**Benchtop vacuum drying oven: product brief**

**Who and why**
- Laboratories drying heat-sensitive samples: powders, parts and residues that air or high heat would spoil.
- Users want to watch a batch, then bring it back to atmosphere under inert gas.

**Volume**
- 400 ovens a year.

**Capacity**
- At least 22 litres.
- Two shelves that lift out without tools. Each takes a tray of 230 x 250 mm, 50 mm high, and 15 kg.
- A view of the samples of at least 250 x 150 mm.

**Performance**
- Any setting from 40 to 180 °C; settled shelves within ±5 °C of it.
- Below 1 mbar with the customer's own pump.
- Back to atmosphere within 5 minutes, with no pressure that can force the door.
- At most 300 W to hold 180 °C.

**Size and handling**
- At most 550 mm wide, 700 mm high and 600 mm deep, rear fittings included, hoses and cord excluded.
- At most 70 kg: two people lift it.
- Door opens at least 160°.
- Stays on its feet with the door open and both loaded shelves drawn out.

**Must connect to**
- 230 V socket whose plug fits either way round; at most 1.5 kW.
- Pump: KF16 flange, or hose of 10 mm bore.
- Gas: hose of 6 mm bore, regulated to 0.2 bar.
- Customer's vacuum gauge: KF25 flange at the back.

**Environment and safety**
- Indoor bench. Nitrogen, water and solvent vapour inside.
- Over-temperature protection to DIN 12880 class 2, independent of the control.
- The inside wipes clean.

**Service**
- Any heater can be changed without cutting, and without taking the chamber out.

**Maker**
- A laboratory-equipment firm with its own sheet-metal, machining, welding, finishing and assembly shops, and regular suppliers of castings, forgings, mouldings, extrusions, glass, rubber, springs and electrical parts.

## Design

## Eight to nine kilonewtons on every wall

Vacuum sets the structure. I choose a chamber 307 deep, 300 wide and 275 high: 25.3 litres. The roof carries 300 × 302 mm × 0.101 N/mm² = 9.2 kN, and the door's glass about the same. I design for 200 °C, 0.1 mbar and 20 kg a shelf, so that the brief's figures aren't the limit.

Under vacuum, air carries hardly any heat, so the shelves must be warmed by contact and radiation.

## Choices that shape the oven

| Question | Options | Decision |
|---|---|---|
| Chamber form | A drum 300 deep needs 306 diameter for 22 litres, and resists pressure well. A box has flat walls. | Box: shelf rails and heaters bolt flat to it. A drum needs curved seats for both. |
| Box walls | Plain plate, 280 square: 0.31 × 0.101 × 280² / t² reaches 91 MPa at 5.2 mm. Or 3 mm with ribs. | Ribs: they add about 4 kg, the thicker plate about 7.5 kg. |
| Shelf heat | Heaters in the shelves, or heated walls | Walls: no electrical feedthroughs, and nothing to unplug when a shelf comes out. |
| Door glass | Fixed in the door, or floating | Floating: the gasket's squeeze then doesn't drag on hinges and latch. |
| Controls | Beside the chamber, or above it | Above: beside it, the 76 mm controller board alone makes 480 into 556 mm, over the limit. |

## A ribbed box with a free mouth

Two ribs of 6 x 30 on each wall, 120 apart, leave a widest bay of 120 mm. Its stress is 0.101 × 120² / (2 × 3²) = 81 MPa. 316L yields at about 137 MPa at 200 °C, so the margin is 1.7. A hoop 35 high ties the ribs' front ends and keeps the mouth square.

The chamber stands on thin stainless legs, with windows that narrow the heat's path. Two pins on the hoop enter upright slots in the front panel. They hold the mouth sideways and let it grow upward. The flange stands 5 mm in front of the panel and doesn't touch it.

## Heat into a shelf without air

The shelves are 3 mm aluminium 1050, on aluminium rails bolted to the side walls. Leaf springs press them down. 20 kg over the 240 mm between ledges bends a shelf to 200 × 240 / 8 / 442 = 14 MPa, without counting its lips.

The side heaters get 500 W each, because they feed the shelves. Roof and floor get 150 W each, so that they don't run far ahead. Together that is 1,300 W, or 5.7 A. An aluminium plate under each heater is folded over the ribs and spreads the heat across the wall. Studs with disc-spring stacks keep plate and heater pressed down as they grow.

A drawn shelf stops at 140 mm, with its load's middle at the rails' front ends and its tail under the keepers. Lifting the front takes it over the stops.

## A door that doesn't carry the vacuum

The inner pane is toughened glass, 15 mm thick. Supported on the gasket's bead, 313 x 288, it sees 0.33 × 0.101 × 288² / 15² = 12 MPa. It rides on four rods, 2 mm toward the chamber and 3 mm away. Four springs of 36 N seat it on a soft lip; then the atmosphere presses it on the bead with 7.6 N per mm.

Hinges and latch carry only the door and the springs' 144 N. At about 10 kg, the door's weight loads each hinge sideways with 10 × 9.81 × 225 / 280 = 79 N. An outer pane of 6 mm guards the user, and slots in the door let air rise between the panes.

## Gas in at 0.2 bar, too little to lift the glass

The springs hold the glass until 4 × 36 N / (0.336 × 0.311 m²) = 14 mbar. A relief valve must open earlier; its light spring and poppet lift at about 8 mbar. An orifice of 1 mm in the gas valve passes about 6.5 L/min from 0.2 bar into atmospheric pressure, and more into vacuum, so it fills 25.3 litres in at most 3.9 minutes. The relief line leads out at the back, away from the electrics.

The vacuum valve is a quarter-turn ball with a 9 mm bore, equal to the bore of its 12 mm pipe.

## Keeping 200 °C away from hands and wires

Mats of 50 mm cover five sides. At 0.07 W/mK and a mean area of 0.57 m², they pass 0.57 × 0.07 × 175 / 0.05 = 140 W. Grooves, legs, glass and gasket add to that. An air gap of 36 mm separates the side mats from the casing.

The controller pulses a solid-state relay. Separately, a limiter with its own probe and three 230 °C cut-outs hold in a safety relay that breaks both poles. A 260 °C thermal fuse backs them up.

## Materials and processes at 400 a year

Laser and brake need no tools of their own, so casing, chamber and door are mostly sheet. Only the gasket and the grip justify moulds.

| Pieces | Material | Process, and what it asks |
|---|---|---|
| Chamber halves, back, flange | 316L | Laser, halves folded, TIG from inside, electropolish; seams reachable through the mouth |
| Ribs, hoops, legs | 304 | Laser, legs folded; welded on |
| Front panel, glass holders and strips, gasket frame | 304 | Laser, fold where needed; left bare |
| Base, side panels, control cover, fascia, door tray | DC01 | Laser, fold, powder coat; open corners, masked earth points |
| Deck, back panels, hatch, wire rails, bench bracket | DX51D | Laser, fold where needed; zinc already on |
| Heat plates, shelves | Aluminium 1050 | Laser, fold |
| Shelf rails | Aluminium 6063 | Extruded, sawn, milled, nickel plated so that shelves don't gall |
| Mats | Ceramic fibre board | Routed; grooves from one face |
| Door gasket | Silicone | Moulded |
| Valve bodies, manifold, nozzles | 316L | Turned or milled |
| Gas needle | Bronze CuAl10 | Turned; doesn't gall in stainless |
| Hinges, latch block and lever | Aluminium 6061 | Milled, powder coat |
| Grip | ABS | Injection moulded; snaps in |

Bought: glass, heaters, probes, cut-outs, limiter, relays, 12 V supply, gauge, couplings, KF clamps, disc springs, feet and fasteners.

## Building from the chamber outward

1. Weld, polish and leak-test the chamber. Clamp on its heaters; fit the collar, roof and back mats.
2. Weld the base, front panel and hinge bar into a chassis. Lower the chamber in and push it forward until its pins sit in the front panel.
3. Fit the wire rails, deck, valves, pipes and electrics.
4. Clip on the floor and side mats, then close the casing. Two of the back panel's screws also hold the bench bracket.
5. Fit the rails, gasket and shelves; build and hang the door.

The side and floor mats go on late so that their heaters can be reached again.

## Check against the brief

- **Volume:** met, 25.3 litres.
- **Shelves:** met for the tray's size. 258 mm clear between keepers, 283 mm flat between lips, 72 mm from the lower shelf to the upper rails. The load of 15 kg isn't shown yet: the 14 MPa holds for a shelf pushed home, so the drawn shelf, borne at the rails' ends, and the creep of soft 1050 at 200 °C must still be worked out.
- **View:** met, 290 x 180 mm.
- **Temperature, ±5 °C:** to be tested. The shelves settle an estimated 6% of the rise below the side plates, about 11 K at 200 °C; calibration must take that out. Roof and floor settle near 171 °C then. Strong evaporation can drive them 7 to 12 K over a 100 °C setting. That stays open: roof and floor need less power or a relay of their own, unless the buyer, who has yet to be asked, says that the samples bear it.
- **Below 1 mbar:** to be tested.
- **Venting in 5 minutes:** at most 3.9 by calculation; to be tested.
- **No pressure on the door:** to be tested. At full gas flow I expect 11 mbar against 14, a thin margin that relies on the 0.2 bar regulator. If that regulator fails, the glass can lift and let hot vapour out beside the user's hands. So every oven's manual demands a relief valve between regulator and oven, which holds the line to 0.3 bar at a failed regulator's full flow. The orifice then passes about 1.25 times as much, and the 3 mbar above the 8 at which the oven's own valve lifts grow to about 3 × 1.25² = 4.7. That makes 13 mbar against 14, a gap that the door springs' scatter can use up: stronger door springs must widen it before release, and the test must cover 0.3 bar too. The line's relief valve isn't in the model, and the buyer has yet to be asked whether customers will fit one.
- **Holding power:** estimated 220 to 240 W at 200 °C; to be tested.
- **Size:** met. 482 mm wide over the grip, 603 high over the screw heads, 512 deep from pane screws to pump nozzle.
- **Mass:** budget 58 kg; the pieces add up to about 62.7 kg, mostly because the chamber is heavy. Under 70 either way; to be weighed.
- **Door:** met, 180°.
- **Standing:** estimated 31 N m to spare; to be tested. The open door's edge reaches 0.5 m ahead of the front feet, so a push of 31 / 0.5 = 62 N there would tip a loose, hot oven onto someone. Feet under the casing can't reach far enough forward to prevent that, so a bracket of 2 mm steel ties the back of the base to the bench. Someone who leans on the door's edge with 250 N pulls on it with (250 × 0.5 - 31) / 0.367 = 256 N. If only 40 mm of its width at each bolt carry that, its foot bends to 256 × 17 / 53 = 82 MPa. The manual has it bolted to the bench, with two M6 bolts, before the oven is first heated.
- **Supply and connections:** met. 1.3 kW, both poles fused and switched; KF16 with 10 mm hose nozzle, 6 mm gas nozzle, KF25.
- **DIN 12880 class 2:** limiter chosen to it; the oven is to be tested.
- **Nitrogen, water and solvent vapour:** not shown for solvents. Silicone swells in toluene and FKM in acetone, so the buyer must name the solvents before I settle the gasket and O-rings.
- **Wiping clean:** met, though 12 rail studs stay on the side walls and must be wiped round. Shelves lift out, rails unbolt, and the walls are electropolished.
- **Heater service:** met, but unevenly. Side and floor heaters need covers, a mat and a brace off; as some of the covers' screws sit underneath, the oven must also be laid on its side. The manual has it cold, unplugged and off its hoses and bench bolts first, calls for two people to lay it down, and forbids work under a propped oven of 62.7 kg. The roof heater also needs pipes, fascia and deck off; I accept that for a lightly loaded element.

design.py (build123d, millimetres) builds the pieces and their assembly, and ends with product, the parts list, where each made piece names the folder of its shop programs. Its other words: bodies: what moves as one, the first standing still; joins: how the copies of a body hold; joints: a tree, each at 0 in the pose drawn; stops: copies that meet at the end of a range; springs: their two ends; order: each copy with the way it comes from, and how far; show: about six seconds of the product at work; bends: pressed aside as the other moves; carries: the load of its use; yearly: how many are made in a year; spec: the ratings, loads, sizes and flows of such a product; tools: tool points with their payload; harnesses: wires and cables with their ends, holds and runs, cut to length; fills: oil, gas, sand, potting or vacuum in a vessel, not drawn. Part 1 of 6:

FILE: design.py
"""Benchtop vacuum drying oven, 25 litres, 200 C. The door faces +x, its latch lies at -y, the back is x = 0."""
import math

from build123d import *


# ---------------------------------------------------------------- casing
HEIGHT = 600
WIDTH = 480
SKIN, SHEET, BASE_T = 1, 1.5, 2.5  # sheet gauges; each is bent at an inside radius of its thickness
REAR, FRONT = SKIN, 386  # x of the side panels' edges
FOOT_H, SEAM = 20, 451  # z of the casing's underside, and of the seam under the control housing
SIDE_Y = WIDTH / 2
CASE_X, CASE_Z, HEAD_Z = (REAR + FRONT) / 2, (FOOT_H + SEAM) / 2, (SEAM + HEIGHT) / 2
REAR_LIP, TOP_LIP, FRONT_LIP, SOLE_LIP = 20, 30, 30, 30  # flanges of a side panel
BASE_LIP, DECK_LIP, COVER_LIP = 24, 20, 10
INNER_W = 475  # base and front panel
LIP_SPAN = WIDTH - 2 * REAR_LIP - 4  # cross flanges lie between those of the sides
BASE_Z, DECK_Z = FOOT_H + SKIN + BASE_T, SEAM + SHEET  # their top faces
WALL_FACE = FRONT - SKIN  # of the front panel
WALL_X = WALL_FACE - SHEET  # its back
BEARER_L, BEARER_W, BEARER_RELIEF = 88, 20, 2  # two arms, folded back from the front panel, carry the deck
NOTCH_PLAY = 1  # the side panels' flanges pass round feet, bearers, strike and hinges
FRONT_SCREW_Z, SOLE_SCREW_PITCH = (40, 180, 262, 432), 120
HATCH_W, HATCH_LAP, HATCH_PLAY, HATCH_SCREWS = 386, 5, 1.5, (130, 186)  # under the floor heater
FASCIA_D, SEAM_GAP = 16, 0.5
FASCIA_X = FRONT - SHEET  # back of the fascia's face
DECK_L, DECK_W = FRONT - FASCIA_D - SEAM_GAP - REAR, WIDTH - 2 * COVER_LIP - 1
GUSSET_L, GUSSET_LIP, GUSSET_Y = 64, 20, 228
FOOT_D, FOOT_SOLE, FOOT_STUD, FOOT_PITCH, FOOT_Y = 30, 25.2, 8, 312, 210
FOOT_STUD_L = 12  # the side mats pass over it
BACK_SCREW_Y, LOWER_SCREW_Z, UPPER_SCREW_Z = 230, (52, 240, 428), (470, 581)
DECK_SCREW_X, DECK_SCREW_Y, GUSSET_SCREWS = (25, 180), 218, (9, 38)
LIP_SCREW_Z, BASE_SCREW_Y, DECK_SCREW_PITCH = 12, 80, 200  # in the rear lips of base and deck
BRACKET_W, BRACKET_H, BRACKET_L, BRACKET_T, BRACKET_GAP = 180, 44, 30, 2, 1  # the gap over the bench leaves the oven's weight on its feet
BENCH_BOLT_X, BENCH_BOLT_Y = -18, 60  # M6, to suit the customer's bench
VENT_L, VENT_W, VENT_PITCH = 30, 4, 12
LOWER_VENTS, UPPER_VENTS = (24, 340), (14, 60)  # two rows in each back panel: slots in a row, rows apart
GRIP_X, GRIP_Z, GRIP_W, GRIP_H, GRIP_RIM, GRIP_FILLET = 349, 245.5, 40.5, 92, 2, 0.6
GRIP_MOUTH, GRIP_FLOOR, GRIP_DEPTH, GRIP_WALL = (-16, 14.5, 82.5), (2, 13.5, 80.5), 17, 1.8  # pocket: from, to, height
GRIP_CUTOUT, GRIP_BARB = (33.6, 86.4), (2, 12, 8, 0.6)  # barb: place, width, length, catch
GRIP_RIB = 1  # a barb is three thin ribs, which leave no sink mark
GRIP_PANEL = SKIN + 0.3  # between rim and barb: the panel with its paint

# ---------------------------------------------------------------- chamber
CHAMBER_D, CHAMBER_W, CHAMBER_H, CHAMBER_T, CHAMBER_R = 307, 300, 275, 3, 12
CHAMBER_Z, RIM_X = 225, 395  # its axis, and the face of its flange, which leaves a gap of 5 behind it for the gasket's hook
RIM_T, RIM_W = 5, 17
BACK_X, SHELL_L = RIM_X - CHAMBER_D, CHAMBER_D - RIM_T  # inside of the back wall
SHELL_Y, SHELL_Z = CHAMBER_W / 2 + CHAMBER_T, CHAMBER_H / 2 + CHAMBER_T  # outside, from the axis
RIB_T, RIB_H, RIB_OFF = 6, 30, 60
STAY_D, STAY_L, STAY_PIN, STAY_PIN_L = 10, 20, 6, 3.5  # between hoop and front panel
STAY_XY, STAY_SLOT = (15, 166.5), (10, STAY_PIN + 0.3)  # from the chamber's axis; upright slots let the hot chamber grow
HOOP_X, HOOP_H = WALL_X - STAY_L - RIB_T, 35  # the hoop takes the ribs' ends; under full vacuum the steel stays below 85 MPa
RIB_L = HOOP_X - BACK_X
LEG_L, LEG_LIP, LEG_Y, LEG_X, LEG_PITCH, LEG_SHIFT = 250, 30, 152, 220, 200, 3
LEG_WINDOWS, LEG_WINDOW, LEG_WINDOW_PITCH = 4, (46, 36, 6), 58
LEG_H = CHAMBER_Z - SHELL_Z - BASE_Z
GASKET_BACK, GASKET_HOOK, GASKET_RIM, GASKET_WEB, GASKET_INSET, GASKET_FILLET = 2, 5, 2.5, 2.5, 1, 0.5
BEAD_SPAN, BEAD_H, BEAD_R, BEAD_SQUEEZE = (2.5, 10.5), 3.6, 2.5, 0.1  # spans count from the opening outward
LIP_ROOT, LIP_TIP, LIP_H = (12, 14), (17.4, 18.6), 5  # the lip follows a flange that is 1 out of flat
SKIRT_T, SKIRT_RIB = 2.5, (22.5, 1, 0.4)  # the gasket's skirt lies on the front panel; its sealing rib: place, width, height
FRAME_SPAN, FRAME_T, FRAME_PITCH = (21, 37), 2, (125, 115)  # the frame over the skirt, and its screws
PORT_D, PORT_WALL, PORT_X, PORT_FLANGE_L = 28, 2, -19, 20
KF25, KF16 = (40, 26.2, 28, 24), (30, 17.2, 20, 16)  # ISO 2861 clamp flanges: outside, recess, tube, bore
KF_RIM, KF_RECESS, KF_TAPER, KF_WEB, KF_BOLT_OFF = 3, 2.5, 15, 3.9, 17
RISER_X = 125
SHELF_L, SHELF_W, SHELF_T, SHELF_LIP, SHELF_LIP_W, SHELF_KG = 295, 290, 3, 18, 250, 20
SHELF_NECK, SHELF_LEAD = 277, (15, 5)  # the front half passes between the stops; the rear corners lead it in
SHELF_LEVELS = (180, 260)  # z of the ledges; both lie over the side heaters
RAIL_X, RAIL_L, RAIL_W, RAIL_TOP, RAIL_WEB, RAIL_FILLET = BACK_X + SHELF_L / 2, 280, 30, 31, 4, 0.5
LEDGE_T, RAIL_GROOVE = 5, SHELF_T + 1
KEEPER_L, KEEPER_W, KEEPER_RAMP = 54, 21, (8, 2)  # the short upper ledge, with a lead-in under each end
SHELF_PULL = RAIL_L / 2  # as far as the stops: the load's middle stays over the rails, and the shelf's tail under the keepers
SHELF_STOP_X, SHELF_STOP_OFF, SHELF_STOP_HEAD = 133, 7.5, (5.5, 3)  # from the rail's middle, from the wall; head of an ISO 4762 M3
RAIL_STUD_PITCH, RAIL_STUD_Z, RAIL_STUD_L, RAIL_HOLE, RAIL_WASHER = 105, 21, 12, 8, (5.3, 15, 2)
CLIP_T, CLIP_W, CLIP_OFF, CLIP_R, CLIP_PITCH = 0.8, 9, 16, 4, 40  # shelf spring
CLIP_FOOT, CLIP_DIP, CLIP_LEAD, CLIP_TIP, CLIP_FREE = 56, 8, 25, 11, 7  # each tongue presses with 10 N

# ---------------------------------------------------------------- heating and insulation
VOLTS, SIDE_WATTS, FLAT_WATTS = 230, 500, 150  # the sides feed the shelves and their load; roof and floor get so little that they don't run ahead of them
WATTS = 2 * (SIDE_WATTS + FLAT_WATTS)
HEATER_D, HEATER_PITCH = 6, 25  # the sheath is square, and lies flat on its plate
HEATER_X, HEATER_BENDS = 55, (63, 278)  # x of the sheath's ends; rear and front bends from there
HEATER_BEAD, HEATER_TAB = 5, 9
BRACE_L, BRACE_W, BRACE_T, BRACE_LIP, BRACE_X, BRACE_PITCH = 250, 90, 2, 14, 225, 103
PLATE_W, PLATE_T, PLATE_HOLE = 236, 2, 10  # the holes leave the aluminium room to grow
RIDGE_R, RIDGE_H, RIDGE_SLOPE, RIDGE_W = 5, 35, 75, 32  # the plate is folded over each rib, and so carries heat on to the corners
RISER_NOTCH, OUTER_STUDS = 22, (70, 100)
EAR_W, EAR_L, EAR_SEAT, EAR_OFF = 78, 42, 27, 6
SENSOR_OFF, SENSOR_PITCH = 19, 24  # an ear takes two sensors
EAR_X = BACK_X - CHAMBER_T - EAR_OFF
PLATE_L = BRACE_X + BRACE_L / 2 - EAR_X
DISC_BRACKET, DISC_H, DISC_TABS = 0.8, 13, 12  # cut-out and thermal fuse
WELL_L, WELL_W = 35, 15
PROBE_L, PROBE_TAIL, PROBE_THREAD = 12, 22, 8
POST_D, POST_L, POST_TAP, POST_Y, POST_Z = 10, 55, 8, -25, 275
BRACE_STUD_L, PLATE_STUD_L, STUD_FLANGE = 25, 16, 1
SPACER_BORE, SPACER_D, BRACE_HOLE = 5.3, 8, 9.5  # a spacer stands on each stud's flange, and the lock nut is tightened on it with 3 N m
BRACE_WASHER, PLATE_WASHER, LOCK_NUT_H = (5.3, 15, 1), (8.4, 24, 2), 5.1  # ISO 7093, over the springs and between them and the aluminium; ISO 7042
BRACE_SPRING, BRACE_DISCS = (16, 8.2, 0.6, 0.8), 5  # DIN 2093 B, in series: outside, inside, thickness, height as fitted; free each is 1.05 high
STACK_H = BRACE_DISCS * BRACE_SPRING[3]  # pressed by 1.25 of its 2.25, a stack gives 320 N cold and 295 N hot; 0.1 of settling takes 6% off
BRACE_TOP, PLATE_TOP = PLATE_T + HEATER_D + BRACE_T, PLATE_T + PLATE_WASHER[2]  # the stacks' seats, over the wall
BRACE_SPACER_L, PLATE_SPACER_L = (seat + STACK_H - STUD_FLANGE for seat in (BRACE_TOP, PLATE_TOP))
MAT_T, MAT_L, MAT_PIN_D, MAT_PIN_L, MAT_PIN_OFF = 50, 284, 3, 55, 105
MAT_X = BACK_X - CHAMBER_T + MAT_L / 2  # the long mats butt against the back mat, and end short of the hinge bar
FLOOR_MAT_W = 2 * (LEG_Y - SHEET) - 1
MAT_CLIP_D, MAT_CLIP_T = 30, 0.4
WELD_LAND = 5  # room that the mats leave for a weld bead
MAT_SLOT, MAT_POCKET_R = RIB_T + 2 * WELD_LAND, 7.5
MAT_H, MAT_PIN_HOLE = 2 * (SHELL_Z + MAT_T), MAT_PIN_D + 3
COLLAR_MAT_T, MAT_LAP = STAY_L, MAT_X + MAT_L / 2 - HOOP_X  # the long mats lap over hoop and collar
WALL_GROOVES = [(0, PLATE_W + 4, PLATE_T), (0, 2 * RIB_OFF, BRACE_STUD_L + 0.5),  # along a mat: place, width, depth
                *((s * RIB_OFF, RIDGE_W, RIDGE_H + 0.5) for s in (-1, 1)), *((s * OUTER_STUDS[1], PLATE_WASHER[1] + 2, PLATE_STUD_L + 0.5) for s in (-1, 1))]
FLOOR_GROOVES = [*WALL_GROOVES, *((s * (LEG_Y - LEG_LIP / 2), LEG_LIP + 6, 2 * SHEET) for s in (-1, 1))]
MAT_PORT, MAT_LEAD_HOLE, MAT_WINDOW = KF25[0] + 1, 16, (42, 24, 8)  # the window for one sensor
EAR_POCKET = (EAR_W + 6, EAR_L + 6, EAR_OFF + 0.5)

# ---------------------------------------------------------------- door
DOOR_X0, DOOR_X1, DOOR_H, DOOR_Z = 399, 442, 424, 236
DOOR_W, DOOR_LIP, DOOR_SWING = 420, 10, 180
DOOR_Y, DOOR_IN = DOOR_W / 2, DOOR_X1 - SHEET
DOOR_VENTS, DOOR_VENT_L = 30, 28
WINDOW_W, WINDOW_H, WINDOW_R = 290, 180, 15
PANE_H, PANE_T, PANE_R, PANE_GAP = 240, 6, 12, 2
PANE_W, PANE_HOLE, PANE_PITCH = 364, 8, (220, 206)
PANE_BUSH_D, PANE_BUSH_BORE, PANE_DISC_D, PANE_DISC_T = 14, 4.2, 15, 1.25
GLASS_W, GLASS_H, GLASS_T, GLASS_R = 350, 338, 15, 4
GLASS_X = RIM_X + GASKET_WEB + BEAD_H - BEAD_SQUEEZE
GLASS_LAP, EDGING_T, HOLDER_L, HOLDER_TOP, HOLDER_PITCH = 8, 1.5, 290, 195, 100
EDGING_GAP, EDGING_LEG, EDGING_RIB, EDGING_NIP = 3, 1.2, (1.8, 0.8), 0.6  # on the chamber's side a rib takes up the scatter of glass and holder
TAB_W, TAB_H, TAB_PLAY, PAD_D, PAD_T, PAD_STEM = 16, 18, 0.5, 6, 2, 3  # the strips' ends keep the glass from creeping sideways
ROD_Y, ROD_Z, ROD_D, ROD_GUIDE = 130, 184, 10, 6
ROD_FLATS, ROD_FLATS_L, ROD_TIP, ROD_TAP, ROD_RECESS = 8, 8, 6, 12, (7, 2)
ROD_HOLE = ROD_GUIDE + 1  # takes up the scatter of welded studs, bends and glass
FLOAT_OUT, FLOAT_IN = 2, 3  # travel of the glass toward the chamber and away from it
DOOR_SPRING = {"wire": 1.6, "outer": 14.5, "active_coils": 9, "free_length": 53, "fitted_length": DOOR_IN - GLASS_X + EDGING_GAP - SHEET}  # 36 N each
HINGE_X, HINGE_Y, HINGE_PITCH = 410, 225, 280
KNUCKLE_R, LUG_H, FORK_GAP, FORK_H, PIN_D = 10, 18, 20.3, 52, 8
HINGE_FOOT_T, HINGE_FOOT_H, HINGE_FOOT_PITCH = 8, 64, 44
LEAF_T, LEAF_H, LEAF_PITCH, LEAF_SHIFT = 4.5, 92, 74, 2
PIN_HEAD, CLIP_GROOVE = (12, 2.5), (6, 0.8)  # DIN 6799
BUSH_OD, BUSH_L, BUSH_FLANGE, BUSH_T = 10, 7.5, 15, 1
BAR_W, BAR_T, BAR_L = 25, 8, SEAM - 3 * SHEET - BASE_Z
STILE_W, STILE_LIP = 24, 20
LEAF_DROP = FORK_GAP / 2 - LUG_H / 2 - BUSH_T  # the door's weight lies on the upper bush

# ---------------------------------------------------------------- latch: x forward and y up from the lever's pivot
PIVOT_X, PIVOT_Z, PIVOT_D, PIVOT_L, LATCH_SWING = 424, 222, 6, 24, 30
LATCH_REAR, LATCH_FRONT, LATCH_FOOT, LATCH_TOP, LATCH_W = -25.5, 6.5, -34, 104.5, 25
LATCH_OUTLINE = [(LATCH_REAR, LATCH_FOOT), (-8, LATCH_FOOT), (LATCH_FRONT, -19.5), (LATCH_FRONT, 87.5), (-5, LATCH_TOP), (LATCH_REAR, LATCH_TOP)]
LATCH_FIXINGS, LATCH_BORE, LATCH_SINK, LATCH_BEVEL = [(-15, -25.5), (-15, 94.5)], 12, 5.5, 0.5
LATCH_HOLE = 6.6  # on its M5 screws the latch can be set 0.8 up or down
CHEEK_T, LATCH_BASE_T, LATCH_STEP, LEVER_PLAY = 3, 2, 2.5, 0.3
LEVER_REAR, LEVER_FRONT, LEVER_TOP, LEVER_FLARE = -5, 7, 157.5, 2
LEVER_HEEL, HUB_R, LEVER_BORE, ARM_TOP, THROAT = 19, 6, PIVOT_D + 0.03, 11, 7
HOOK_R, HOOK_LAND, HOOK_RAMP = 17.5, 0.8, 25  # the land holds for the first 12 degrees; the ramp and its round tip draw the door in by 3.5
HOOK_TIP, HOOK_TIP_R, HOOK_TAIL, HOOK_BACK = -4.5, 1, -24, 3
BARB_R, BARB_TOP, BARB_LEAD, BARB_RAKE, BARB_NOSE, BARB_NECK = 1.5, 5.5, 45, 5, -7.5, (-9, -5)
PEG_D, PEG_L, LATCH_FILLET = 5, 10, 2.6
LATCH_SPRING = {"wire": 1.4, "outer": 9.5, "active_coils": 12, "free_length": 48, "fitted_length": 40}  # 42 N
LATCH_SPRING_X, LATCH_SPRING_Z = -14, 12
STRIKE_T, STRIKE_FOOT, STRIKE_TOP, STRIKE_ROOT, STRIKE_KNEE = 7.5, -25.5, 22.5, (-17, 1.5), 13
STRIKE_W, STRIKE_SCREWS, STRIKE_TAP = 12, (-6, 14), 9.2

# ---------------------------------------------------------------- valves and pipes
KNOB_Z, KNOB_D, KNOB_X0, KNOB_X1 = 516, 29, 390, 414
VALVE_Y, GAUGE_Y, GAUGE_Z = 110, 175, 548
NECK_D, NECK_L, GLAND_D, GLAND_AF, GLAND_TAP = 20, 7, 14, 18, 8.5
STEM_D, STEM_FLAT, STEM_FLAT_L, STEM_X1, GRUB_X, COLLAR_D, COLLAR_L = 8, 7, 12, 410, 403, 12, 6
STEM_PLAY, STEM_GROOVE, ORING_CORD, GRUB_L = 0.06, 5.6, 1.5, 10
BALL_X, BALL_D, BALL_BORE, BALL_ROOM, BALL_SLOT, BALL_SLOT_Z = 350, 19, 9, 20.5, 4, 6.5
BALL_L = 15  # over the flats at the ends of its bore
BALL_BODY_D, BALL_BODY_L, BALL_FLATS, BALL_RING_Z, BONNET_D = 50, 32, 40, 20, 28
TANG_W, TANG_Z = BALL_SLOT - 0.06, BALL_D / 2 + 0.3
SEAT_FROM, SEAT_TO, NIPPLE_THREAD, NIPPLE_AF, NIPPLE_TAP = 5.5, 10.5, 22, 30, 12
SEAT_FLOAT, SEAT_RING, SEAT_GROOVE = 0.2, 13, (2, 1)  # an O-ring behind each seat seals it and presses it on the ball
SEAT_BACK = SEAT_TO - SEAT_FLOAT
WING_D, WING_W, WING_X0, WING_SKIRT, STOP_R = 44, 16, 387, 12, 18
STOP_PIN, STOP_PIN_L, STOP_HOLE, STOP_PLAY = 4, 16, 12.5, 0.5
WING_FILLET, WING_RECESS, KNOB_RECESS, KNOB_FLOOR_X = 4, 29, 22, 395.5
NEEDLE_BODY_D, NEEDLE_BODY_L, NEEDLE_FLAT = 35, 48, 15.5
NEEDLE_THREAD, NEEDLE_PITCH, NEEDLE_TURNS = 10, 1, 3
NEEDLE_THREAD_Z, NEEDLE_TAP_Z, NEEDLE_RING_Z, NEEDLE_BORE_Z = -12, -14, -22, -27
NEEDLE_PORT_Z, NEEDLE_SEAT_Z, NEEDLE_SEAT_D, NEEDLE_ROOM = -30, -34, 4, 7.8
GAS_ORIFICE = 1  # passes 6.5 l/min from 0.2 bar, which the relief line lets off at 11 mbar
MANIFOLD_W, MANIFOLD_Z, MANIFOLD_L, MANIFOLD_BORE, SPOT_FACE = 35, 488, 97, 9, 0.5
RELIEF_BORE, RELIEF_DEPTH, RELIEF_THREAD, RELIEF_LIFT = 19, 22, 20, 2
POPPET_D, POPPET_T, POPPET_STEM, POPPET_RING, POPPET_GROOVE = 17.5, 4, 5, 11, (2, 1.2)  # vacuum squeezes the soft ring by 20%, down to the metal
POPPET_SPIGOT = POPPET_RING + 0.4  # the O-ring is stretched on it, and lifts with the poppet
CAP_IN, CAP_AF, CAP_T, CAP_GUIDE, CAP_SEAL = 7, NIPPLE_AF, 8, 10, 1.5
RELIEF_SPRING = {"wire": 0.3, "outer": 8, "active_coils": 6, "free_length": 13.5, "fitted_length": RELIEF_DEPTH - POPPET_T - CAP_IN}  # lifts at 8 mbar, before the door's glass at 14
# ISO 8434-1 couplings 12L and 6L with their tubes
BIG = {"d": 12, "wall": 1.5, "bend": 24, "thread": 18, "nose": 11, "af": 22, "hex": 7, "stud": 16, "pitch": 1.5, "in": 9.5, "tap": 12, "ring": 1.5, "seat": 22, "nut hole": 28}
SMALL = {"d": 6, "wall": 1, "bend": 15, "thread": 12, "nose": 10, "af": 14, "hex": 5, "stud": 10, "pitch": 1, "in": 7, "tap": 8.5, "ring": 1, "seat": 16, "nut hole": 20}
SOCKET, ELBOW_ARM = 7, 19  # a tube's depth in its coupling
PIPE_OFF, LOOP_X, INLET_Z = 88, 52, 570  # each pipe leaves its coupling straight for two nut heights
INLET_TOP, INLET_JOG = 586, (140, 80)
PUMP_X, PUMP_THREAD, PUMP_THREAD_L, WELD_SOCKET, SPIGOT_L = -22, 32, 9, 6, 14
INLET_THREAD, INLET_THREAD_L, INLET_AF, INLET_HEX = 10, 7.5, 14, 4
PUMP_COLLAR, PUMP_CONE, PUMP_TAIL, GAS_HOSE, BARB_ROOT = (39, 4), (12, 16), 11, 6, 1.1  # a vacuum hose of 10 is stretched over the tail
GAUGE_D, GAUGE_NECK, GAUGE_DEPTH, GAUGE_BEZEL, GAUGE_STUDS, G14 = 62, 8, 27.5, 6, 40, 13.16  # G1/4 stem
GAUGE_HOLE, GAUGE_RIM = GAUGE_D + 1, GAUGE_D + 6  # nominal size 63
GAUGE_DRAW = 1  # the clamp stands clear of the gauge's back, so that its nuts draw the bezel tight
GAUGE_X, GAUGE_MOUTH, GAUGE_SWEEP = FRONT - GAUGE_NECK - GAUGE_DEPTH + GAUGE_BEZEL, 32, 270

# ---------------------------------------------------------------- electrics
CORD_Y, CORD_Z, CORD_D, INLET_H = -140, 493, 6.3, 21
GUARD_R, GUARD_TURN, GUARD_DROOP, GUARD_COILS = 24, 115, 22, 7  # the spiral guard hangs toward +y and down
FUSE_Y, FUSE_Z, FUSE_D, FUSE_L = (-186, -162), 520, 12, 40
SWITCH_Y, SWITCH_CUTOUT, ROCKER_X, ROCKER_SWING, LAMP_Y, LAMP_Z = -175, (30.2, 22.2), 1.1, 16, -85, 570
LIMITER_FRONT, LIMITER_CUTOUT, LIMITER_L = (48, 24, 4), (45, 22.2), 80  # IEC 61554
LIMITER_POLES, LIMITER_SOCKET = {"out": -18, "l": -11, "n": -4}, 12  # across its back
BOARD_L, BOARD_W, BOARD_T, BOARD_R, BOARD_Z, STANDOFF_L = 110, 76, 1.6, 2, 536, 14
BOARD_HOLES = [(-49, -32), (0, -32), (49, -32), (-49, 32), (49, 32)]
CONTROL_SOCKET, PROBE_SOCKET = (-47, -14), (-47, 15)  # on the board's back
DISPLAY_L, DISPLAY_W, DISPLAY_Z, FILTER_T = 54, 22, 551, 2
OVERLAY_RIM, OVERLAY_T = 8, 0.5
KEY_D, KEY_HOLE, KEY_PITCH, TACT_H, KEY_TRAVEL = 9, 10, 22, 7, 0.25
KEY_SOCKET, KEY_COLLAR = (3.4, TACT_H - 2.5), (12, STANDOFF_L - SHEET - 0.6)  # diameter, height over the board
STRIP_XY, STRIP_POLES, STRIP_PITCH, STRIP_W, STRIP_WIRE_Z = (100, -160), 5, 10, 19, 3.9
RELAY_XY, RELAY_PITCH, RELAY_TERMINAL, RELAY_BASE = (195, -145), 47.6, (24.3, 12.7, 15), 3
SAFETY_XY, SAFETY_BODY, SAFETY_FLANGE, SAFETY_PITCH = (150, -55), (50.5, 33.5, 36), (68.5, 20, 2), 60  # the two-pole safety relay
SAFETY_TABS, SAFETY_ROW, SAFETY_TAB_H = {"out": -17, "in": -3, "coil": 17}, 9, 11
SINK_L, SINK_W, SINK_H, SINK_T = 76, 70, 55, 2
SUPPLY_XY, SUPPLY_PITCH, SUPPLY_TERMINAL, SUPPLY_STEP = (273, -150), 39, (24.25, -18.7, 15), 7.62
SUPPLY_PLATE, SUPPLY_PLATE_PITCH = (64, 80), 66  # it lifts out with the supply
EARTH_XY = [(75, -95), (100, -30), (350, -153), (350, -192), (50, -210)]  # for cord, chamber, supply, fascia and cover
CASING_EARTH_X, FASCIA_EARTH, COVER_EARTH_Z = 306, (350, 545), 555
GROMMET_XY, GROMMET_HOLE, GROMMET_RIM = [(20, -55), (20, 55)], 16, 20  # heater wires, probe cable
TIE_XY = [(140, -205), (235, -205), (280, -205), (55, -55), (255, -85), (140, -5), (270, -5)]  # bridges for cable ties
WIRE_RAIL_X, WIRE_RAIL_Y, WIRE_RAIL_W, WIRE_RAIL_LIP, WIRE_RAIL_FOOT = 21, 85, 30, 9, 22
WIRE_RAIL_Z, WIRE_RAIL_TIES, WIRE_TIE_PITCH = (BASE_Z + SEAM) / 2, 5, 70

COARSE = {3: 0.5, 4: 0.7, 5: 0.8, 6: 1}  # pitches
UNDERCUT = {0.7: (1.1, 1.1), 1: (1.6, 1.1), 1.5: (2.3, 1.5)}  # thread reliefs by pitch: off the diameter, width of the floor
CLEAR = {3: 3.4, 4: 4.5, 5: 5.5, 6: 6.6, 8: 9}  # clearance holes
CLINCH = {3: (4.2, 6.3, 1.5), 4: (5.4, 7.9, 2), 5: (6.4, 8.7, 2), 6: (8.7, 11, 4)}  # clinch nuts: hole, body, height
NUT = {4: (7, 3.2), 5: (8, 4.7), 8: (13, 6.8)}  # across flats, height
PAN = {3: (5.6, 2.4), 4: (8, 3.1), 5: (9.5, 3)}  # head across, high
BUTTON = {4: (7.6, 2.2, 2.5), 5: (9.5, 2.75, 3), 6: (10.5, 3.3, 4)}  # head across, high, key
WASHER_T, LUG_T = 0.8, 1  # an M4 washer; a ring terminal

ON, UNDER = (Align.CENTER, Align.CENTER, Align.MIN), (Align.CENTER, Align.CENTER, Align.MAX)
FORE, AFT, LEFT, RIGHT, UP, DOWN = (1, 0, 0), (-1, 0, 0), (0, -1, 0), (0, 1, 0), (0, 0, 1), (0, 0, -1)


# ================================================================ places
def facing(way, x, y, z):
    """A frame at x, y, z whose z axis points that way; on an upright face its y axis points up."""
    across = {FORE: RIGHT, AFT: LEFT, LEFT: FORE, RIGHT: AFT, UP: FORE, DOWN: FORE}[way]
    return Plane((x, y, z), x_dir=across, z_dir=way).location


def behind(seats, stack):
    """The far side of what the screws on these seats clamp."""
    return [seat * Pos(0, 0, -stack) * Rot(180, 0, 0) for seat in seats]


def every(groups):
    return [place for places in groups.values() for place in places]


BOTH = (-1, 1)
LEFT_AT, RIGHT_AT = facing(RIGHT, CASE_X, -SIDE_Y, CASE_Z), facing(LEFT, CASE_X, SIDE_Y, CASE_Z)
BASE_AT = facing(UP, (REAR + WALL_X) / 2, 0, BASE_Z - BASE_T)
WALL_AT = facing(FORE, WALL_X, 0, CASE_Z)
HATCH_AT = facing(UP, MAT_X, 0, BASE_Z - BASE_T - SHEET)
BRACKET_AT = facing(AFT, 0, 0, BRACKET_GAP + BRACKET_H / 2)
BENCH_BOLT_AT = [facing(UP, BENCH_BOLT_X, s * BENCH_BOLT_Y, BRACKET_GAP + BRACKET_T) for s in BOTH]
DECK_AT = facing(UP, REAR + DECK_L / 2, 0, SEAM)
LOWER_BACK_AT, UPPER_BACK_AT = facing(FORE, 0, 0, CASE_Z), facing(FORE, 0, 0, HEAD_Z)
COVER_AT, FASCIA_AT = facing(FORE, REAR, 0, HEAD_Z), facing(AFT, FRONT, 0, HEAD_Z)
GUSSET_AT = [facing(RIGHT, FASCIA_X - GUSSET_L / 2, -GUSSET_Y, (DECK_Z + HEIGHT - SKIN) / 2) * Rot(0, 0, 180),
             facing(LEFT, FASCIA_X - GUSSET_L / 2, GUSSET_Y, (DECK_Z + HEIGHT - SKIN) / 2)]
FOOT_AT = [facing(UP, CASE_X + i * FOOT_PITCH / 2, s * FOOT_Y, FOOT_H) for s in BOTH for i in BOTH]
GRIP_AT = facing(LEFT, GRIP_X, -SIDE_Y, GRIP_Z)

CHAMBER_AT = facing(FORE, BACK_X, 0, CHAMBER_Z)
OUTER_BACK_X = BACK_X - CHAMBER_T
WALLS = [(0, SHELL_Z, UP), (90, SHELL_Y, LEFT), (180, SHELL_Z, DOWN), (270, SHELL_Y, RIGHT)]  # turn about x, reach, outward
ON_WALL = [Pos(0, 0, CHAMBER_Z) * Rot(turn, 0, 0) * Pos(0, 0, reach) for turn, reach, _ in WALLS]
RIB_AT = [wall * facing(LEFT, BACK_X, s * RIB_OFF + RIB_T / 2, 0) for wall in ON_WALL for s in BOTH]
HOOP_AT = [facing(FORE, HOOP_X, 0, CHAMBER_Z) * Rot(0, 0, turn) for turn in (180, 0)]
LEG_AT = [facing(way, LEG_X, s * LEG_Y, BASE_Z + LEG_H / 2) for s, way in ((-1, RIGHT), (1, LEFT))]
PLATE_AT = [wall * facing(DOWN, EAR_X + PLATE_L / 2, 0, PLATE_T) for wall in ON_WALL]
HEATER_AT = [wall * Pos(HEATER_X, 0, PLATE_T + HEATER_D / 2) for wall in ON_WALL]
BRACE_AT = [wall * Pos(BRACE_X, 0, PLATE_T + HEATER_D) for wall in ON_WALL]
BRACE_HOLES = [(i * BRACE_PITCH, s * HEATER_PITCH) for i in (-1, 0, 1) for s in BOTH]
PLATE_STUDS = [(i * OUTER_STUDS[0], s * OUTER_STUDS[1]) for i in BOTH for s in BOTH]
STUD_STACKS = {**{hole: BRACE_TOP for hole in BRACE_HOLES}, **{hole: PLATE_TOP for hole in PLATE_STUDS}}
BRACE_STUD_AT, PLATE_STUD_AT = ([wall * Pos(BRACE_X + x, y) for wall in ON_WALL for x, y in holes] for holes in (BRACE_HOLES, PLATE_STUDS))
BRACE_SPRING_AT = [wall * Pos(BRACE_X + x, y, stack) for wall in ON_WALL for (x, y), stack in STUD_STACKS.items()]
EAR_AT = [wall * facing(AFT, EAR_X, 0, PLATE_T - EAR_SEAT) for wall in ON_WALL]
SENSOR_SEATS = ((-1,), BOTH, (1,), BOTH)  # those that are taken on each ear, in the order of WALLS
SENSORS_ON = {f"Heat plate-{k + 1}": [ear * Pos(s * SENSOR_OFF, 0) for s in seats] for k, (ear, seats) in enumerate(zip(EAR_AT, SENSOR_SEATS))}
ROOF_CUTOUT_AT, LIMIT_WELL_AT, THERMAL_FUSE_AT, FLOOR_CUTOUT_AT, RIGHT_CUTOUT_AT, CONTROL_WELL_AT = every(SENSORS_ON)
CUTOUT_AT = [RIGHT_CUTOUT_AT, ROOF_CUTOUT_AT, FLOOR_CUTOUT_AT]
WELL_AT = [CONTROL_WELL_AT, LIMIT_WELL_AT]
PROBE_AT, POST_AT = [well * Pos(0, 0, WELL_W) for well in WELL_AT], facing(AFT, OUTER_BACK_X - POST_L, POST_Y, POST_Z)
STAY_AT = [half * Pos(*STAY_XY, RIB_T) for half in HOOP_AT]
ROOF_MAT_AT, FLOOR_MAT_AT, *SIDE_MAT_AT = (wall * Pos(MAT_X, 0) for wall in ON_WALL[::2] + ON_WALL[1::2])
BACK_MAT_AT = facing(AFT, OUTER_BACK_X, 0, CHAMBER_Z)
RAIL_AT = [facing(way, RAIL_X, s * CHAMBER_W / 2, z) for s, way in ((-1, RIGHT), (1, LEFT)) for z in SHELF_LEVELS]
RAIL_HOLES = [(i * RAIL_STUD_PITCH, RAIL_STUD_Z) for i in (-1, 0, 1)]
RAIL_STUD_AT = [rail * Pos(hole) for rail in RAIL_AT for hole in RAIL_HOLES]
CLIP_ON_RAIL = Pos(0, RAIL_GROOVE + LEDGE_T, CLIP_OFF) * Rot(-90, 0, 0)
CLIP_HOLES = [Pos(s * CLIP_PITCH / 2, 0) for s in BOTH]
RAIL_TAPS = [*(CLIP_ON_RAIL * hole for hole in CLIP_HOLES), *(facing(LEFT, s * SHELF_STOP_X, -LEDGE_T, SHELF_STOP_OFF) for s in BOTH)]
SHELF_AT = [facing(UP, RAIL_X, 0, z) for z in SHELF_LEVELS]
SHELF_STOP_AT = [shelf * Pos(SHELF_STOP_X, s * (CHAMBER_W / 2 - SHELF_STOP_OFF)) for s in BOTH for shelf in SHELF_AT]
PORT_AT, CHAMBER_BACK_AT, RIM_AT, GASKET_AT = (facing(FORE, x, 0, CHAMBER_Z) for x in (PORT_X, OUTER_BACK_X, RIM_X - RIM_T, RIM_X))
FRAME_AT = facing(FORE, WALL_FACE + SKIRT_T, 0, CHAMBER_Z)
FRAME_HOLES = [hole for s in BOTH for i in (-1, 0, 1) for hole in ((i * FRAME_PITCH[0], s * (CHAMBER_H + sum(FRAME_SPAN)) / 2), (s * (CHAMBER_W + sum(FRAME_SPAN)) / 2, i * FRAME_PITCH[1]))]
FRAME_POST_AT = [FRAME_AT * Pos(*hole, -SKIRT_T - SHEET) for hole in FRAME_HOLES]
STAY_HOLES = [(s * STAY_XY[0], s * STAY_XY[1]) for s in BOTH]
BACK_RIB_AT = [facing(AFT, OUTER_BACK_X, s * RIB_OFF, CHAMBER_Z) for s in BOTH]
MAT_PINS = {"wall": [(0, s * MAT_PIN_OFF) for s in BOTH], "back": [(i * MAT_PIN_OFF, s * MAT_PIN_OFF) for i in BOTH for s in BOTH]}
MAT_RISERS = [(RISER_X - MAT_X, s * VALVE_Y) for s in BOTH]
MAT_LEADS = [tuple((BACK_MAT_AT.inverse() * place).position)[:2] for place in (*(heater * Pos(0, s * 1.5 * HEATER_PITCH) for heater in HEATER_AT for s in (1, -1)), POST_AT)]
MAT_PIN_AT = [mat * Pos(xy) for mats, kind in (([*SIDE_MAT_AT, FLOOR_MAT_AT, ROOF_MAT_AT], "wall"), ([BACK_MAT_AT], "back")) for mat in mats for xy in MAT_PINS[kind]]

DOOR_AT = facing(AFT, DOOR_X1, 0, DOOR_Z)
GLASS_AT = facing(FORE, GLASS_X, 0, CHAMBER_Z)
HOLDER_AT = [GLASS_AT * Rot(0, 0, turn) * Pos(0, GLASS_H / 2) for turn in (0, 180)]
HOLDER_STRIP_AT = [holder * Pos(0, 0, -EDGING_GAP - SHEET) for holder in HOLDER_AT]
TAB_X = GLASS_W / 2 + TAB_PLAY + PAD_T
PADS_ON_STRIP = [facing(way, s * TAB_X, -TAB_W / 2, SHEET + EDGING_GAP + GLASS_T / 2) for s, way in ((-1, FORE), (1, AFT))]
ROD_AT = [facing(AFT, DOOR_IN, i * ROD_Y, CHAMBER_Z + s * ROD_Z) for s in (1, -1) for i in BOTH]
ROD_SHOULDER = DOOR_SPRING["fitted_length"] - FLOAT_IN
ROD_END = DOOR_SPRING["fitted_length"] + 2 * SHEET + FLOAT_OUT
PANE_AT = facing(FORE, DOOR_X1 + PANE_GAP, 0, CHAMBER_Z)
PANE_BUSH_AT = [PANE_AT * Pos(i * PANE_PITCH[0] / 2, s * PANE_PITCH[1] / 2) for s in BOTH for i in BOTH]
HINGE_AT = [Pos(HINGE_X, HINGE_Y, DOOR_Z + s * HINGE_PITCH / 2) for s in BOTH]
LEAF_AT = [hinge * Pos(0, 0, -LEAF_DROP) for hinge in HINGE_AT]
BUSH_AT = [hinge * Rot(turn, 0, 0) * Pos(0, 0, LUG_H / 2) for turn in (0, 180) for hinge in HINGE_AT]
BAR_AT = facing(FORE, WALL_X - BAR_T, HINGE_Y, BASE_Z + BAR_L / 2)
STILE_AT = facing(FORE, DOOR_X0 + SHEET, DOOR_Y - 2 * SHEET - STILE_W / 2, DOOR_Z)
LATCH_AT = facing(LEFT, PIVOT_X, -DOOR_Y, PIVOT_Z)
LATCH_SPRING_AT = LATCH_AT * Pos(LATCH_SPRING_X, ARM_TOP, LATCH_SPRING_Z) * Rot(-90, 0, 0)
STRIKE_Y = -DOOR_Y - LATCH_SPRING_Z
STRIKE_AT = facing(LEFT, PIVOT_X, STRIKE_Y + STRIKE_W / 2, PIVOT_Z)
STRIKE_HOLES = [facing(AFT, WALL_FACE - PIVOT_X, y, STRIKE_W / 2) for y in STRIKE_SCREWS]

BALL_AT, NEEDLE_AT = facing(FORE, BALL_X, VALVE_Y, KNOB_Z), facing(FORE, FASCIA_X, -VALVE_Y, KNOB_Z)
NECK_AT = [facing(FORE, FASCIA_X, s * VALVE_Y, KNOB_Z) for s in (1, -1)]  # vacuum, gas
GAUGE_AT = facing(FORE, GAUGE_X, GAUGE_Y, GAUGE_Z)
MANIFOLD_AT = facing(UP, RISER_X, VALVE_Y, MANIFOLD_Z)
POPPET_AT = MANIFOLD_AT * Pos(0, 0, MANIFOLD_L - RELIEF_DEPTH)
ELBOW_AT = Pos(RISER_X, -VALVE_Y, KNOB_Z)
SEAT_AT = [facing(way, BALL_X, VALVE_Y, KNOB_Z) for way in (LEFT, RIGHT)]
NIPPLE_AT = [seat * Pos(0, 0, BALL_FLATS / 2) for seat in SEAT_AT]
BIG_PORTS = [facing(DOWN, RISER_X, VALVE_Y, MANIFOLD_Z), facing(LEFT, RISER_X, VALVE_Y - MANIFOLD_W / 2 + SPOT_FACE, KNOB_Z)]  # riser, valve
SMALL_PORTS = [facing(AFT, RISER_X - MANIFOLD_W / 2 + SPOT_FACE, VALVE_Y, GAUGE_Z),  # to the gauge
               facing(AFT, FASCIA_X - NEEDLE_BODY_L, -VALVE_Y, KNOB_Z),  # gas out
               facing(UP, FASCIA_X + NEEDLE_PORT_Z, -VALVE_Y, KNOB_Z + NEEDLE_FLAT),  # gas in
               facing(AFT, RISER_X - MANIFOLD_W / 2 + SPOT_FACE, VALVE_Y, INLET_Z)]  # from the relief valve
BIG_MOUTHS = [port * Pos(0, 0, BIG["ring"] + BIG["hex"] + BIG["nose"]) for port in BIG_PORTS + NIPPLE_AT]
SMALL_MOUTHS = [*(port * Pos(0, 0, SMALL["ring"] + SMALL["hex"] + SMALL["nose"]) for port in SMALL_PORTS),
                facing(AFT, GAUGE_X - GAUGE_MOUTH, GAUGE_Y, GAUGE_Z), ELBOW_AT * facing(DOWN, 0, 0, -ELBOW_ARM), ELBOW_AT * facing(FORE, ELBOW_ARM, 0, 0)]
PUMP_AT = facing(FORE, PUMP_X, VALVE_Y + PIPE_OFF, KNOB_Z)
INLET_AT, VENT_AT = NOZZLE_AT = [facing(AFT, REAR, y, INLET_Z) for y in (-VALVE_Y, VALVE_Y + PIPE_OFF)]
PORT_JOINT, PUMP_JOINT = (face * Pos(0, 0, -KF_WEB / 2) * Rot(180, 0, -90) for face in (PORT_AT, PUMP_AT))
VACUUM_KNOB_AT, GAS_KNOB_AT = facing(FORE, WING_X0, VALVE_Y, KNOB_Z), facing(FORE, KNOB_X0, -VALVE_Y, KNOB_Z)
GRUB_AT = [facing(DOWN, GRUB_X, s * VALVE_Y, KNOB_Z + STEM_D / 2 - STEM_FLAT - GRUB_L) for s in (1, -1)]
STEM_RING_AT = [BALL_AT * Pos(0, 0, BALL_RING_Z), NEEDLE_AT * Pos(0, 0, NEEDLE_RING_Z)]
DIAL_AT = GAUGE_AT * Pos(0, 0, GAUGE_NECK + GAUGE_DEPTH - 5)


def tube_end(mouth):
    return tuple(round(v, 2) for v in (mouth * Pos(0, 0, -SOCKET)).position)


# corners of the bent pipes
VALVE_PIPE = [tube_end(BIG_MOUTHS[1]), (RISER_X, VALVE_Y - PIPE_OFF, KNOB_Z), (BALL_X, VALVE_Y - PIPE_OFF, KNOB_Z), tube_end(BIG_MOUTHS[2])]
PUMP_PIPE = [tube_end(BIG_MOUTHS[3]), (BALL_X, VALVE_Y + PIPE_OFF, KNOB_Z), (REAR + SPIGOT_L - WELD_SOCKET, VALVE_Y + PIPE_OFF, KNOB_Z)]
GAUGE_PIPE = [tube_end(SMALL_MOUTHS[0]), (LOOP_X, VALVE_Y, GAUGE_Z), (LOOP_X, GAUGE_Y, GAUGE_Z), tube_end(SMALL_MOUTHS[4])]
INLET_PIPE = [tube_end(SMALL_MOUTHS[2]), (FASCIA_X + NEEDLE_PORT_Z, -VALVE_Y, INLET_TOP), (INLET_JOG[0], -VALVE_Y, INLET_TOP), (INLET_JOG[1], -VALVE_Y, INLET_Z),
              (REAR + SPIGOT_L - WELD_SOCKET, -VALVE_Y, INLET_Z)]
VENT_PIPE = [tube_end(SMALL_MOUTHS[3]), (LOOP_X, VALVE_Y, INLET_Z), (LOOP_X, VALVE_Y + PIPE_OFF, INLET_Z), (REAR + SPIGOT_L - WELD_SOCKET, VALVE_Y + PIPE_OFF, INLET_Z)]
ROOF_Z = CHAMBER_Z + CHAMBER_H / 2
RISER_AT = [facing(UP, RISER_X, s * VALVE_Y, ROOF_Z) for s in (1, -1)]  # vacuum, gas

CORD_AT = facing(AFT, 0, CORD_Y, CORD_Z)
GUARD_AT = CORD_AT * Pos(0, 0, INLET_H) * Rot(0, 0, 180 + GUARD_DROOP)
PLUG_AT = facing(LEFT, -32, 220, 19.75)  # the cord ends on the bench behind the oven
FUSE_AT = [facing(AFT, 0, y, FUSE_Z) for y in FUSE_Y]
SWITCH_AT = facing(FORE, FRONT, SWITCH_Y, KNOB_Z) * Rot(0, 0, 90)
LAMP_AT, LIMITER_AT = facing(FORE, FRONT, LAMP_Y, LAMP_Z), facing(FORE, FRONT, SWITCH_Y, LAMP_Z)
BOARD_AT = facing(FORE, FRONT - STANDOFF_L - BOARD_T, 0, BOARD_Z)
KEY_AT = [facing(FORE, FRONT - STANDOFF_L, i * KEY_PITCH, KNOB_Z) for i in (-1, 0, 1)]
STANDOFF_AT = [facing(AFT, FRONT, y, BOARD_Z + z) for y, z in BOARD_HOLES]
STRIP_AT, SUPPLY_PLATE_AT, SINK_AT, SAFETY_AT = (Pos(*xy, DECK_Z) for xy in (STRIP_XY, SUPPLY_XY, RELAY_XY, SAFETY_XY))
SUPPLY_AT = SUPPLY_PLATE_AT * Pos(0, 0, SHEET)
RELAY_AT = SINK_AT * Pos(0, 0, SINK_T) * Rot(0, 0, 90)
EARTH_ON = {"Deck-1": [Pos(*xy, SEAM) for xy in EARTH_XY], "Front panel-1": [Pos(CASING_EARTH_X, DECK_SCREW_Y, SEAM - SHEET)],
            "Fascia gusset-1": [facing(RIGHT, FASCIA_EARTH[0], -GUSSET_Y, FASCIA_EARTH[1])], "Control cover-1": [facing(FORE, REAR, -BACK_SCREW_Y, COVER_EARTH_Z)]}
EARTH_AT = every(EARTH_ON)
GROMMET_AT = [Pos(*xy, DECK_Z) for xy in GROMMET_XY]
WIRE_RAIL_AT = [facing(FORE, WIRE_RAIL_X, s * WIRE_RAIL_Y, WIRE_RAIL_Z) for s in BOTH]

# screw seats: z points out of the head
SIDE_BACK_SEATS = [[facing(AFT, 0, s * BACK_SCREW_Y, z) for z in LOWER_SCREW_Z] for s in BOTH]
SIDE_DECK_SEATS = [[facing(UP, x, s * DECK_SCREW_Y, DECK_Z) for x in DECK_SCREW_X] for s in BOTH]
SIDE_FRONT_SEATS = [[facing(FORE, FRONT, s * DECK_SCREW_Y, z) for z in FRONT_SCREW_Z] for s in BOTH]

SIDE_SOLE_SEATS = [[facing(DOWN, CASE_X + i * SOLE_SCREW_PITCH, s * DECK_SCREW_Y, FOOT_H) for i in (-1, 0, 1)] for s in BOTH]
SOLE_SEATS = SIDE_SOLE_SEATS[0] + SIDE_SOLE_SEATS[1]
HATCH_SEATS = [HATCH_AT * facing(DOWN, i * HATCH_SCREWS[0], s * HATCH_SCREWS[1], 0) for s in BOTH for i in (-1, 0, 1)]
FRAME_SEATS = [FRAME_AT * Pos(*hole, FRAME_T) for hole in FRAME_HOLES]
BASE_BACK_SEATS = [facing(AFT, -BRACKET_T, s * BASE_SCREW_Y, BASE_Z + LIP_SCREW_Z) for s in BOTH]  # on the bench bracket
DECK_BACK_SEATS = [facing(AFT, 0, i * DECK_SCREW_PITCH, SEAM + LIP_SCREW_Z) for i in (-1, 0, 1)]
COVER_BACK_SEATS = [*(facing(AFT, 0, s * BACK_SCREW_Y, z) for s in BOTH for z in UPPER_SCREW_Z), facing(AFT, 0, 0, HEIGHT - REAR_LIP / 2)]
GUSSET_SEATS = [facing(UP, FASCIA_X - GUSSET_L + x, s * DECK_SCREW_Y, DECK_Z + SHEET) for s in BOTH for x in GUSSET_SCREWS]
COVER_TOP_SEATS = [facing(UP, FASCIA_X - GUSSET_L + sum(GUSSET_SCREWS) / 2, s * DECK_SCREW_Y, HEIGHT) for s in BOTH]
HOLDER_SEATS = [holder * facing(DOWN, i * HOLDER_PITCH, ROD_Z - GLASS_H / 2, -EDGING_GAP - SHEET) for holder in HOLDER_AT for i in (-1, 0, 1)]
LOWER_BACK_SEATS = SIDE_BACK_SEATS[0] + SIDE_BACK_SEATS[1] + BASE_BACK_SEATS
DECK_SEATS = SIDE_DECK_SEATS[0] + SIDE_DECK_SEATS[1]
PANE_SEATS = [bush * Pos(0, 0, PANE_T + WASHER_T + PANE_DISC_T) for bush in PANE_BUSH_AT]
RELAY_SEATS = [RELAY_AT * Pos(s * RELAY_PITCH / 2, 0, RELAY_BASE) for s in BOTH]
SAFETY_SEATS = [SAFETY_AT * Pos(s * SAFETY_PITCH / 2, 0, SAFETY_FLANGE[2]) for s in BOTH]
STRIP_SEATS = [STRIP_AT * Pos(s * (STRIP_POLES - 2) * STRIP_PITCH / 2, 0, 7.4) for s in BOTH]
SUPPLY_SEATS = [SUPPLY_AT * facing(DOWN, s * SUPPLY_PITCH / 2, 0, -SHEET) for s in BOTH]
SUPPLY_PLATE_SEATS = [SUPPLY_AT * Pos(0, s * SUPPLY_PLATE_PITCH / 2) for s in BOTH]
BOARD_SEATS = [post * Pos(0, 0, STANDOFF_L + BOARD_T) for post in STANDOFF_AT]
LEG_SEATS = [facing(DOWN, LEG_X + i * LEG_PITCH / 2, s * (LEG_Y + LEG_LIP / 2), BASE_Z - BASE_T) for s in BOTH for i in BOTH]
RAIL_FOOT_SEATS, RAIL_HEAD_SEATS = ([facing(way, WIRE_RAIL_X + WIRE_RAIL_FOOT / 2, s * WIRE_RAIL_Y, z) for s in BOTH] for way, z in ((DOWN, BASE_Z - BASE_T), (UP, DECK_Z)))
DISC_SEATS = [disc * Pos(s * SENSOR_PITCH / 2, 0, DISC_BRACKET) for disc in (THERMAL_FUSE_AT, *CUTOUT_AT) for s in BOTH]
WELL_SEATS = [probe * Pos(s * SENSOR_PITCH / 2, 0) for probe in PROBE_AT for s in BOTH]
HINGE_SEATS = [hinge * facing(FORE, WALL_FACE + HINGE_FOOT_T - HINGE_X, 0, s * HINGE_FOOT_PITCH / 2) for hinge in HINGE_AT for s in BOTH]
LEAF_SEATS = [leaf * facing(RIGHT, 0, DOOR_Y + LEAF_T - HINGE_Y, s * LEAF_PITCH / 2) for leaf in LEAF_AT for s in BOTH]
LATCH_SEATS = [LATCH_AT * Pos(x, y, LATCH_W - LATCH_SINK) * Rot(0, 0, 50) for x, y in LATCH_FIXINGS]
STRIKE_SEATS = [facing(AFT, WALL_X, STRIKE_Y, PIVOT_Z + z) for z in STRIKE_SCREWS]

PANEL_SCREWS = {"lower back": LOWER_BACK_SEATS, "deck": DECK_SEATS, "upper back": DECK_BACK_SEATS, "cover back": COVER_BACK_SEATS,
                "cover top": COVER_TOP_SEATS, "gusset": GUSSET_SEATS, "holder": HOLDER_SEATS, "rail foot": RAIL_FOOT_SEATS, "rail head": RAIL_HEAD_SEATS,
                "supply": SUPPLY_PLATE_SEATS, "safety": SAFETY_SEATS, "side front": SIDE_FRONT_SEATS[0] + SIDE_FRONT_SEATS[1], "sole": SOLE_SEATS, "hatch": HATCH_SEATS}
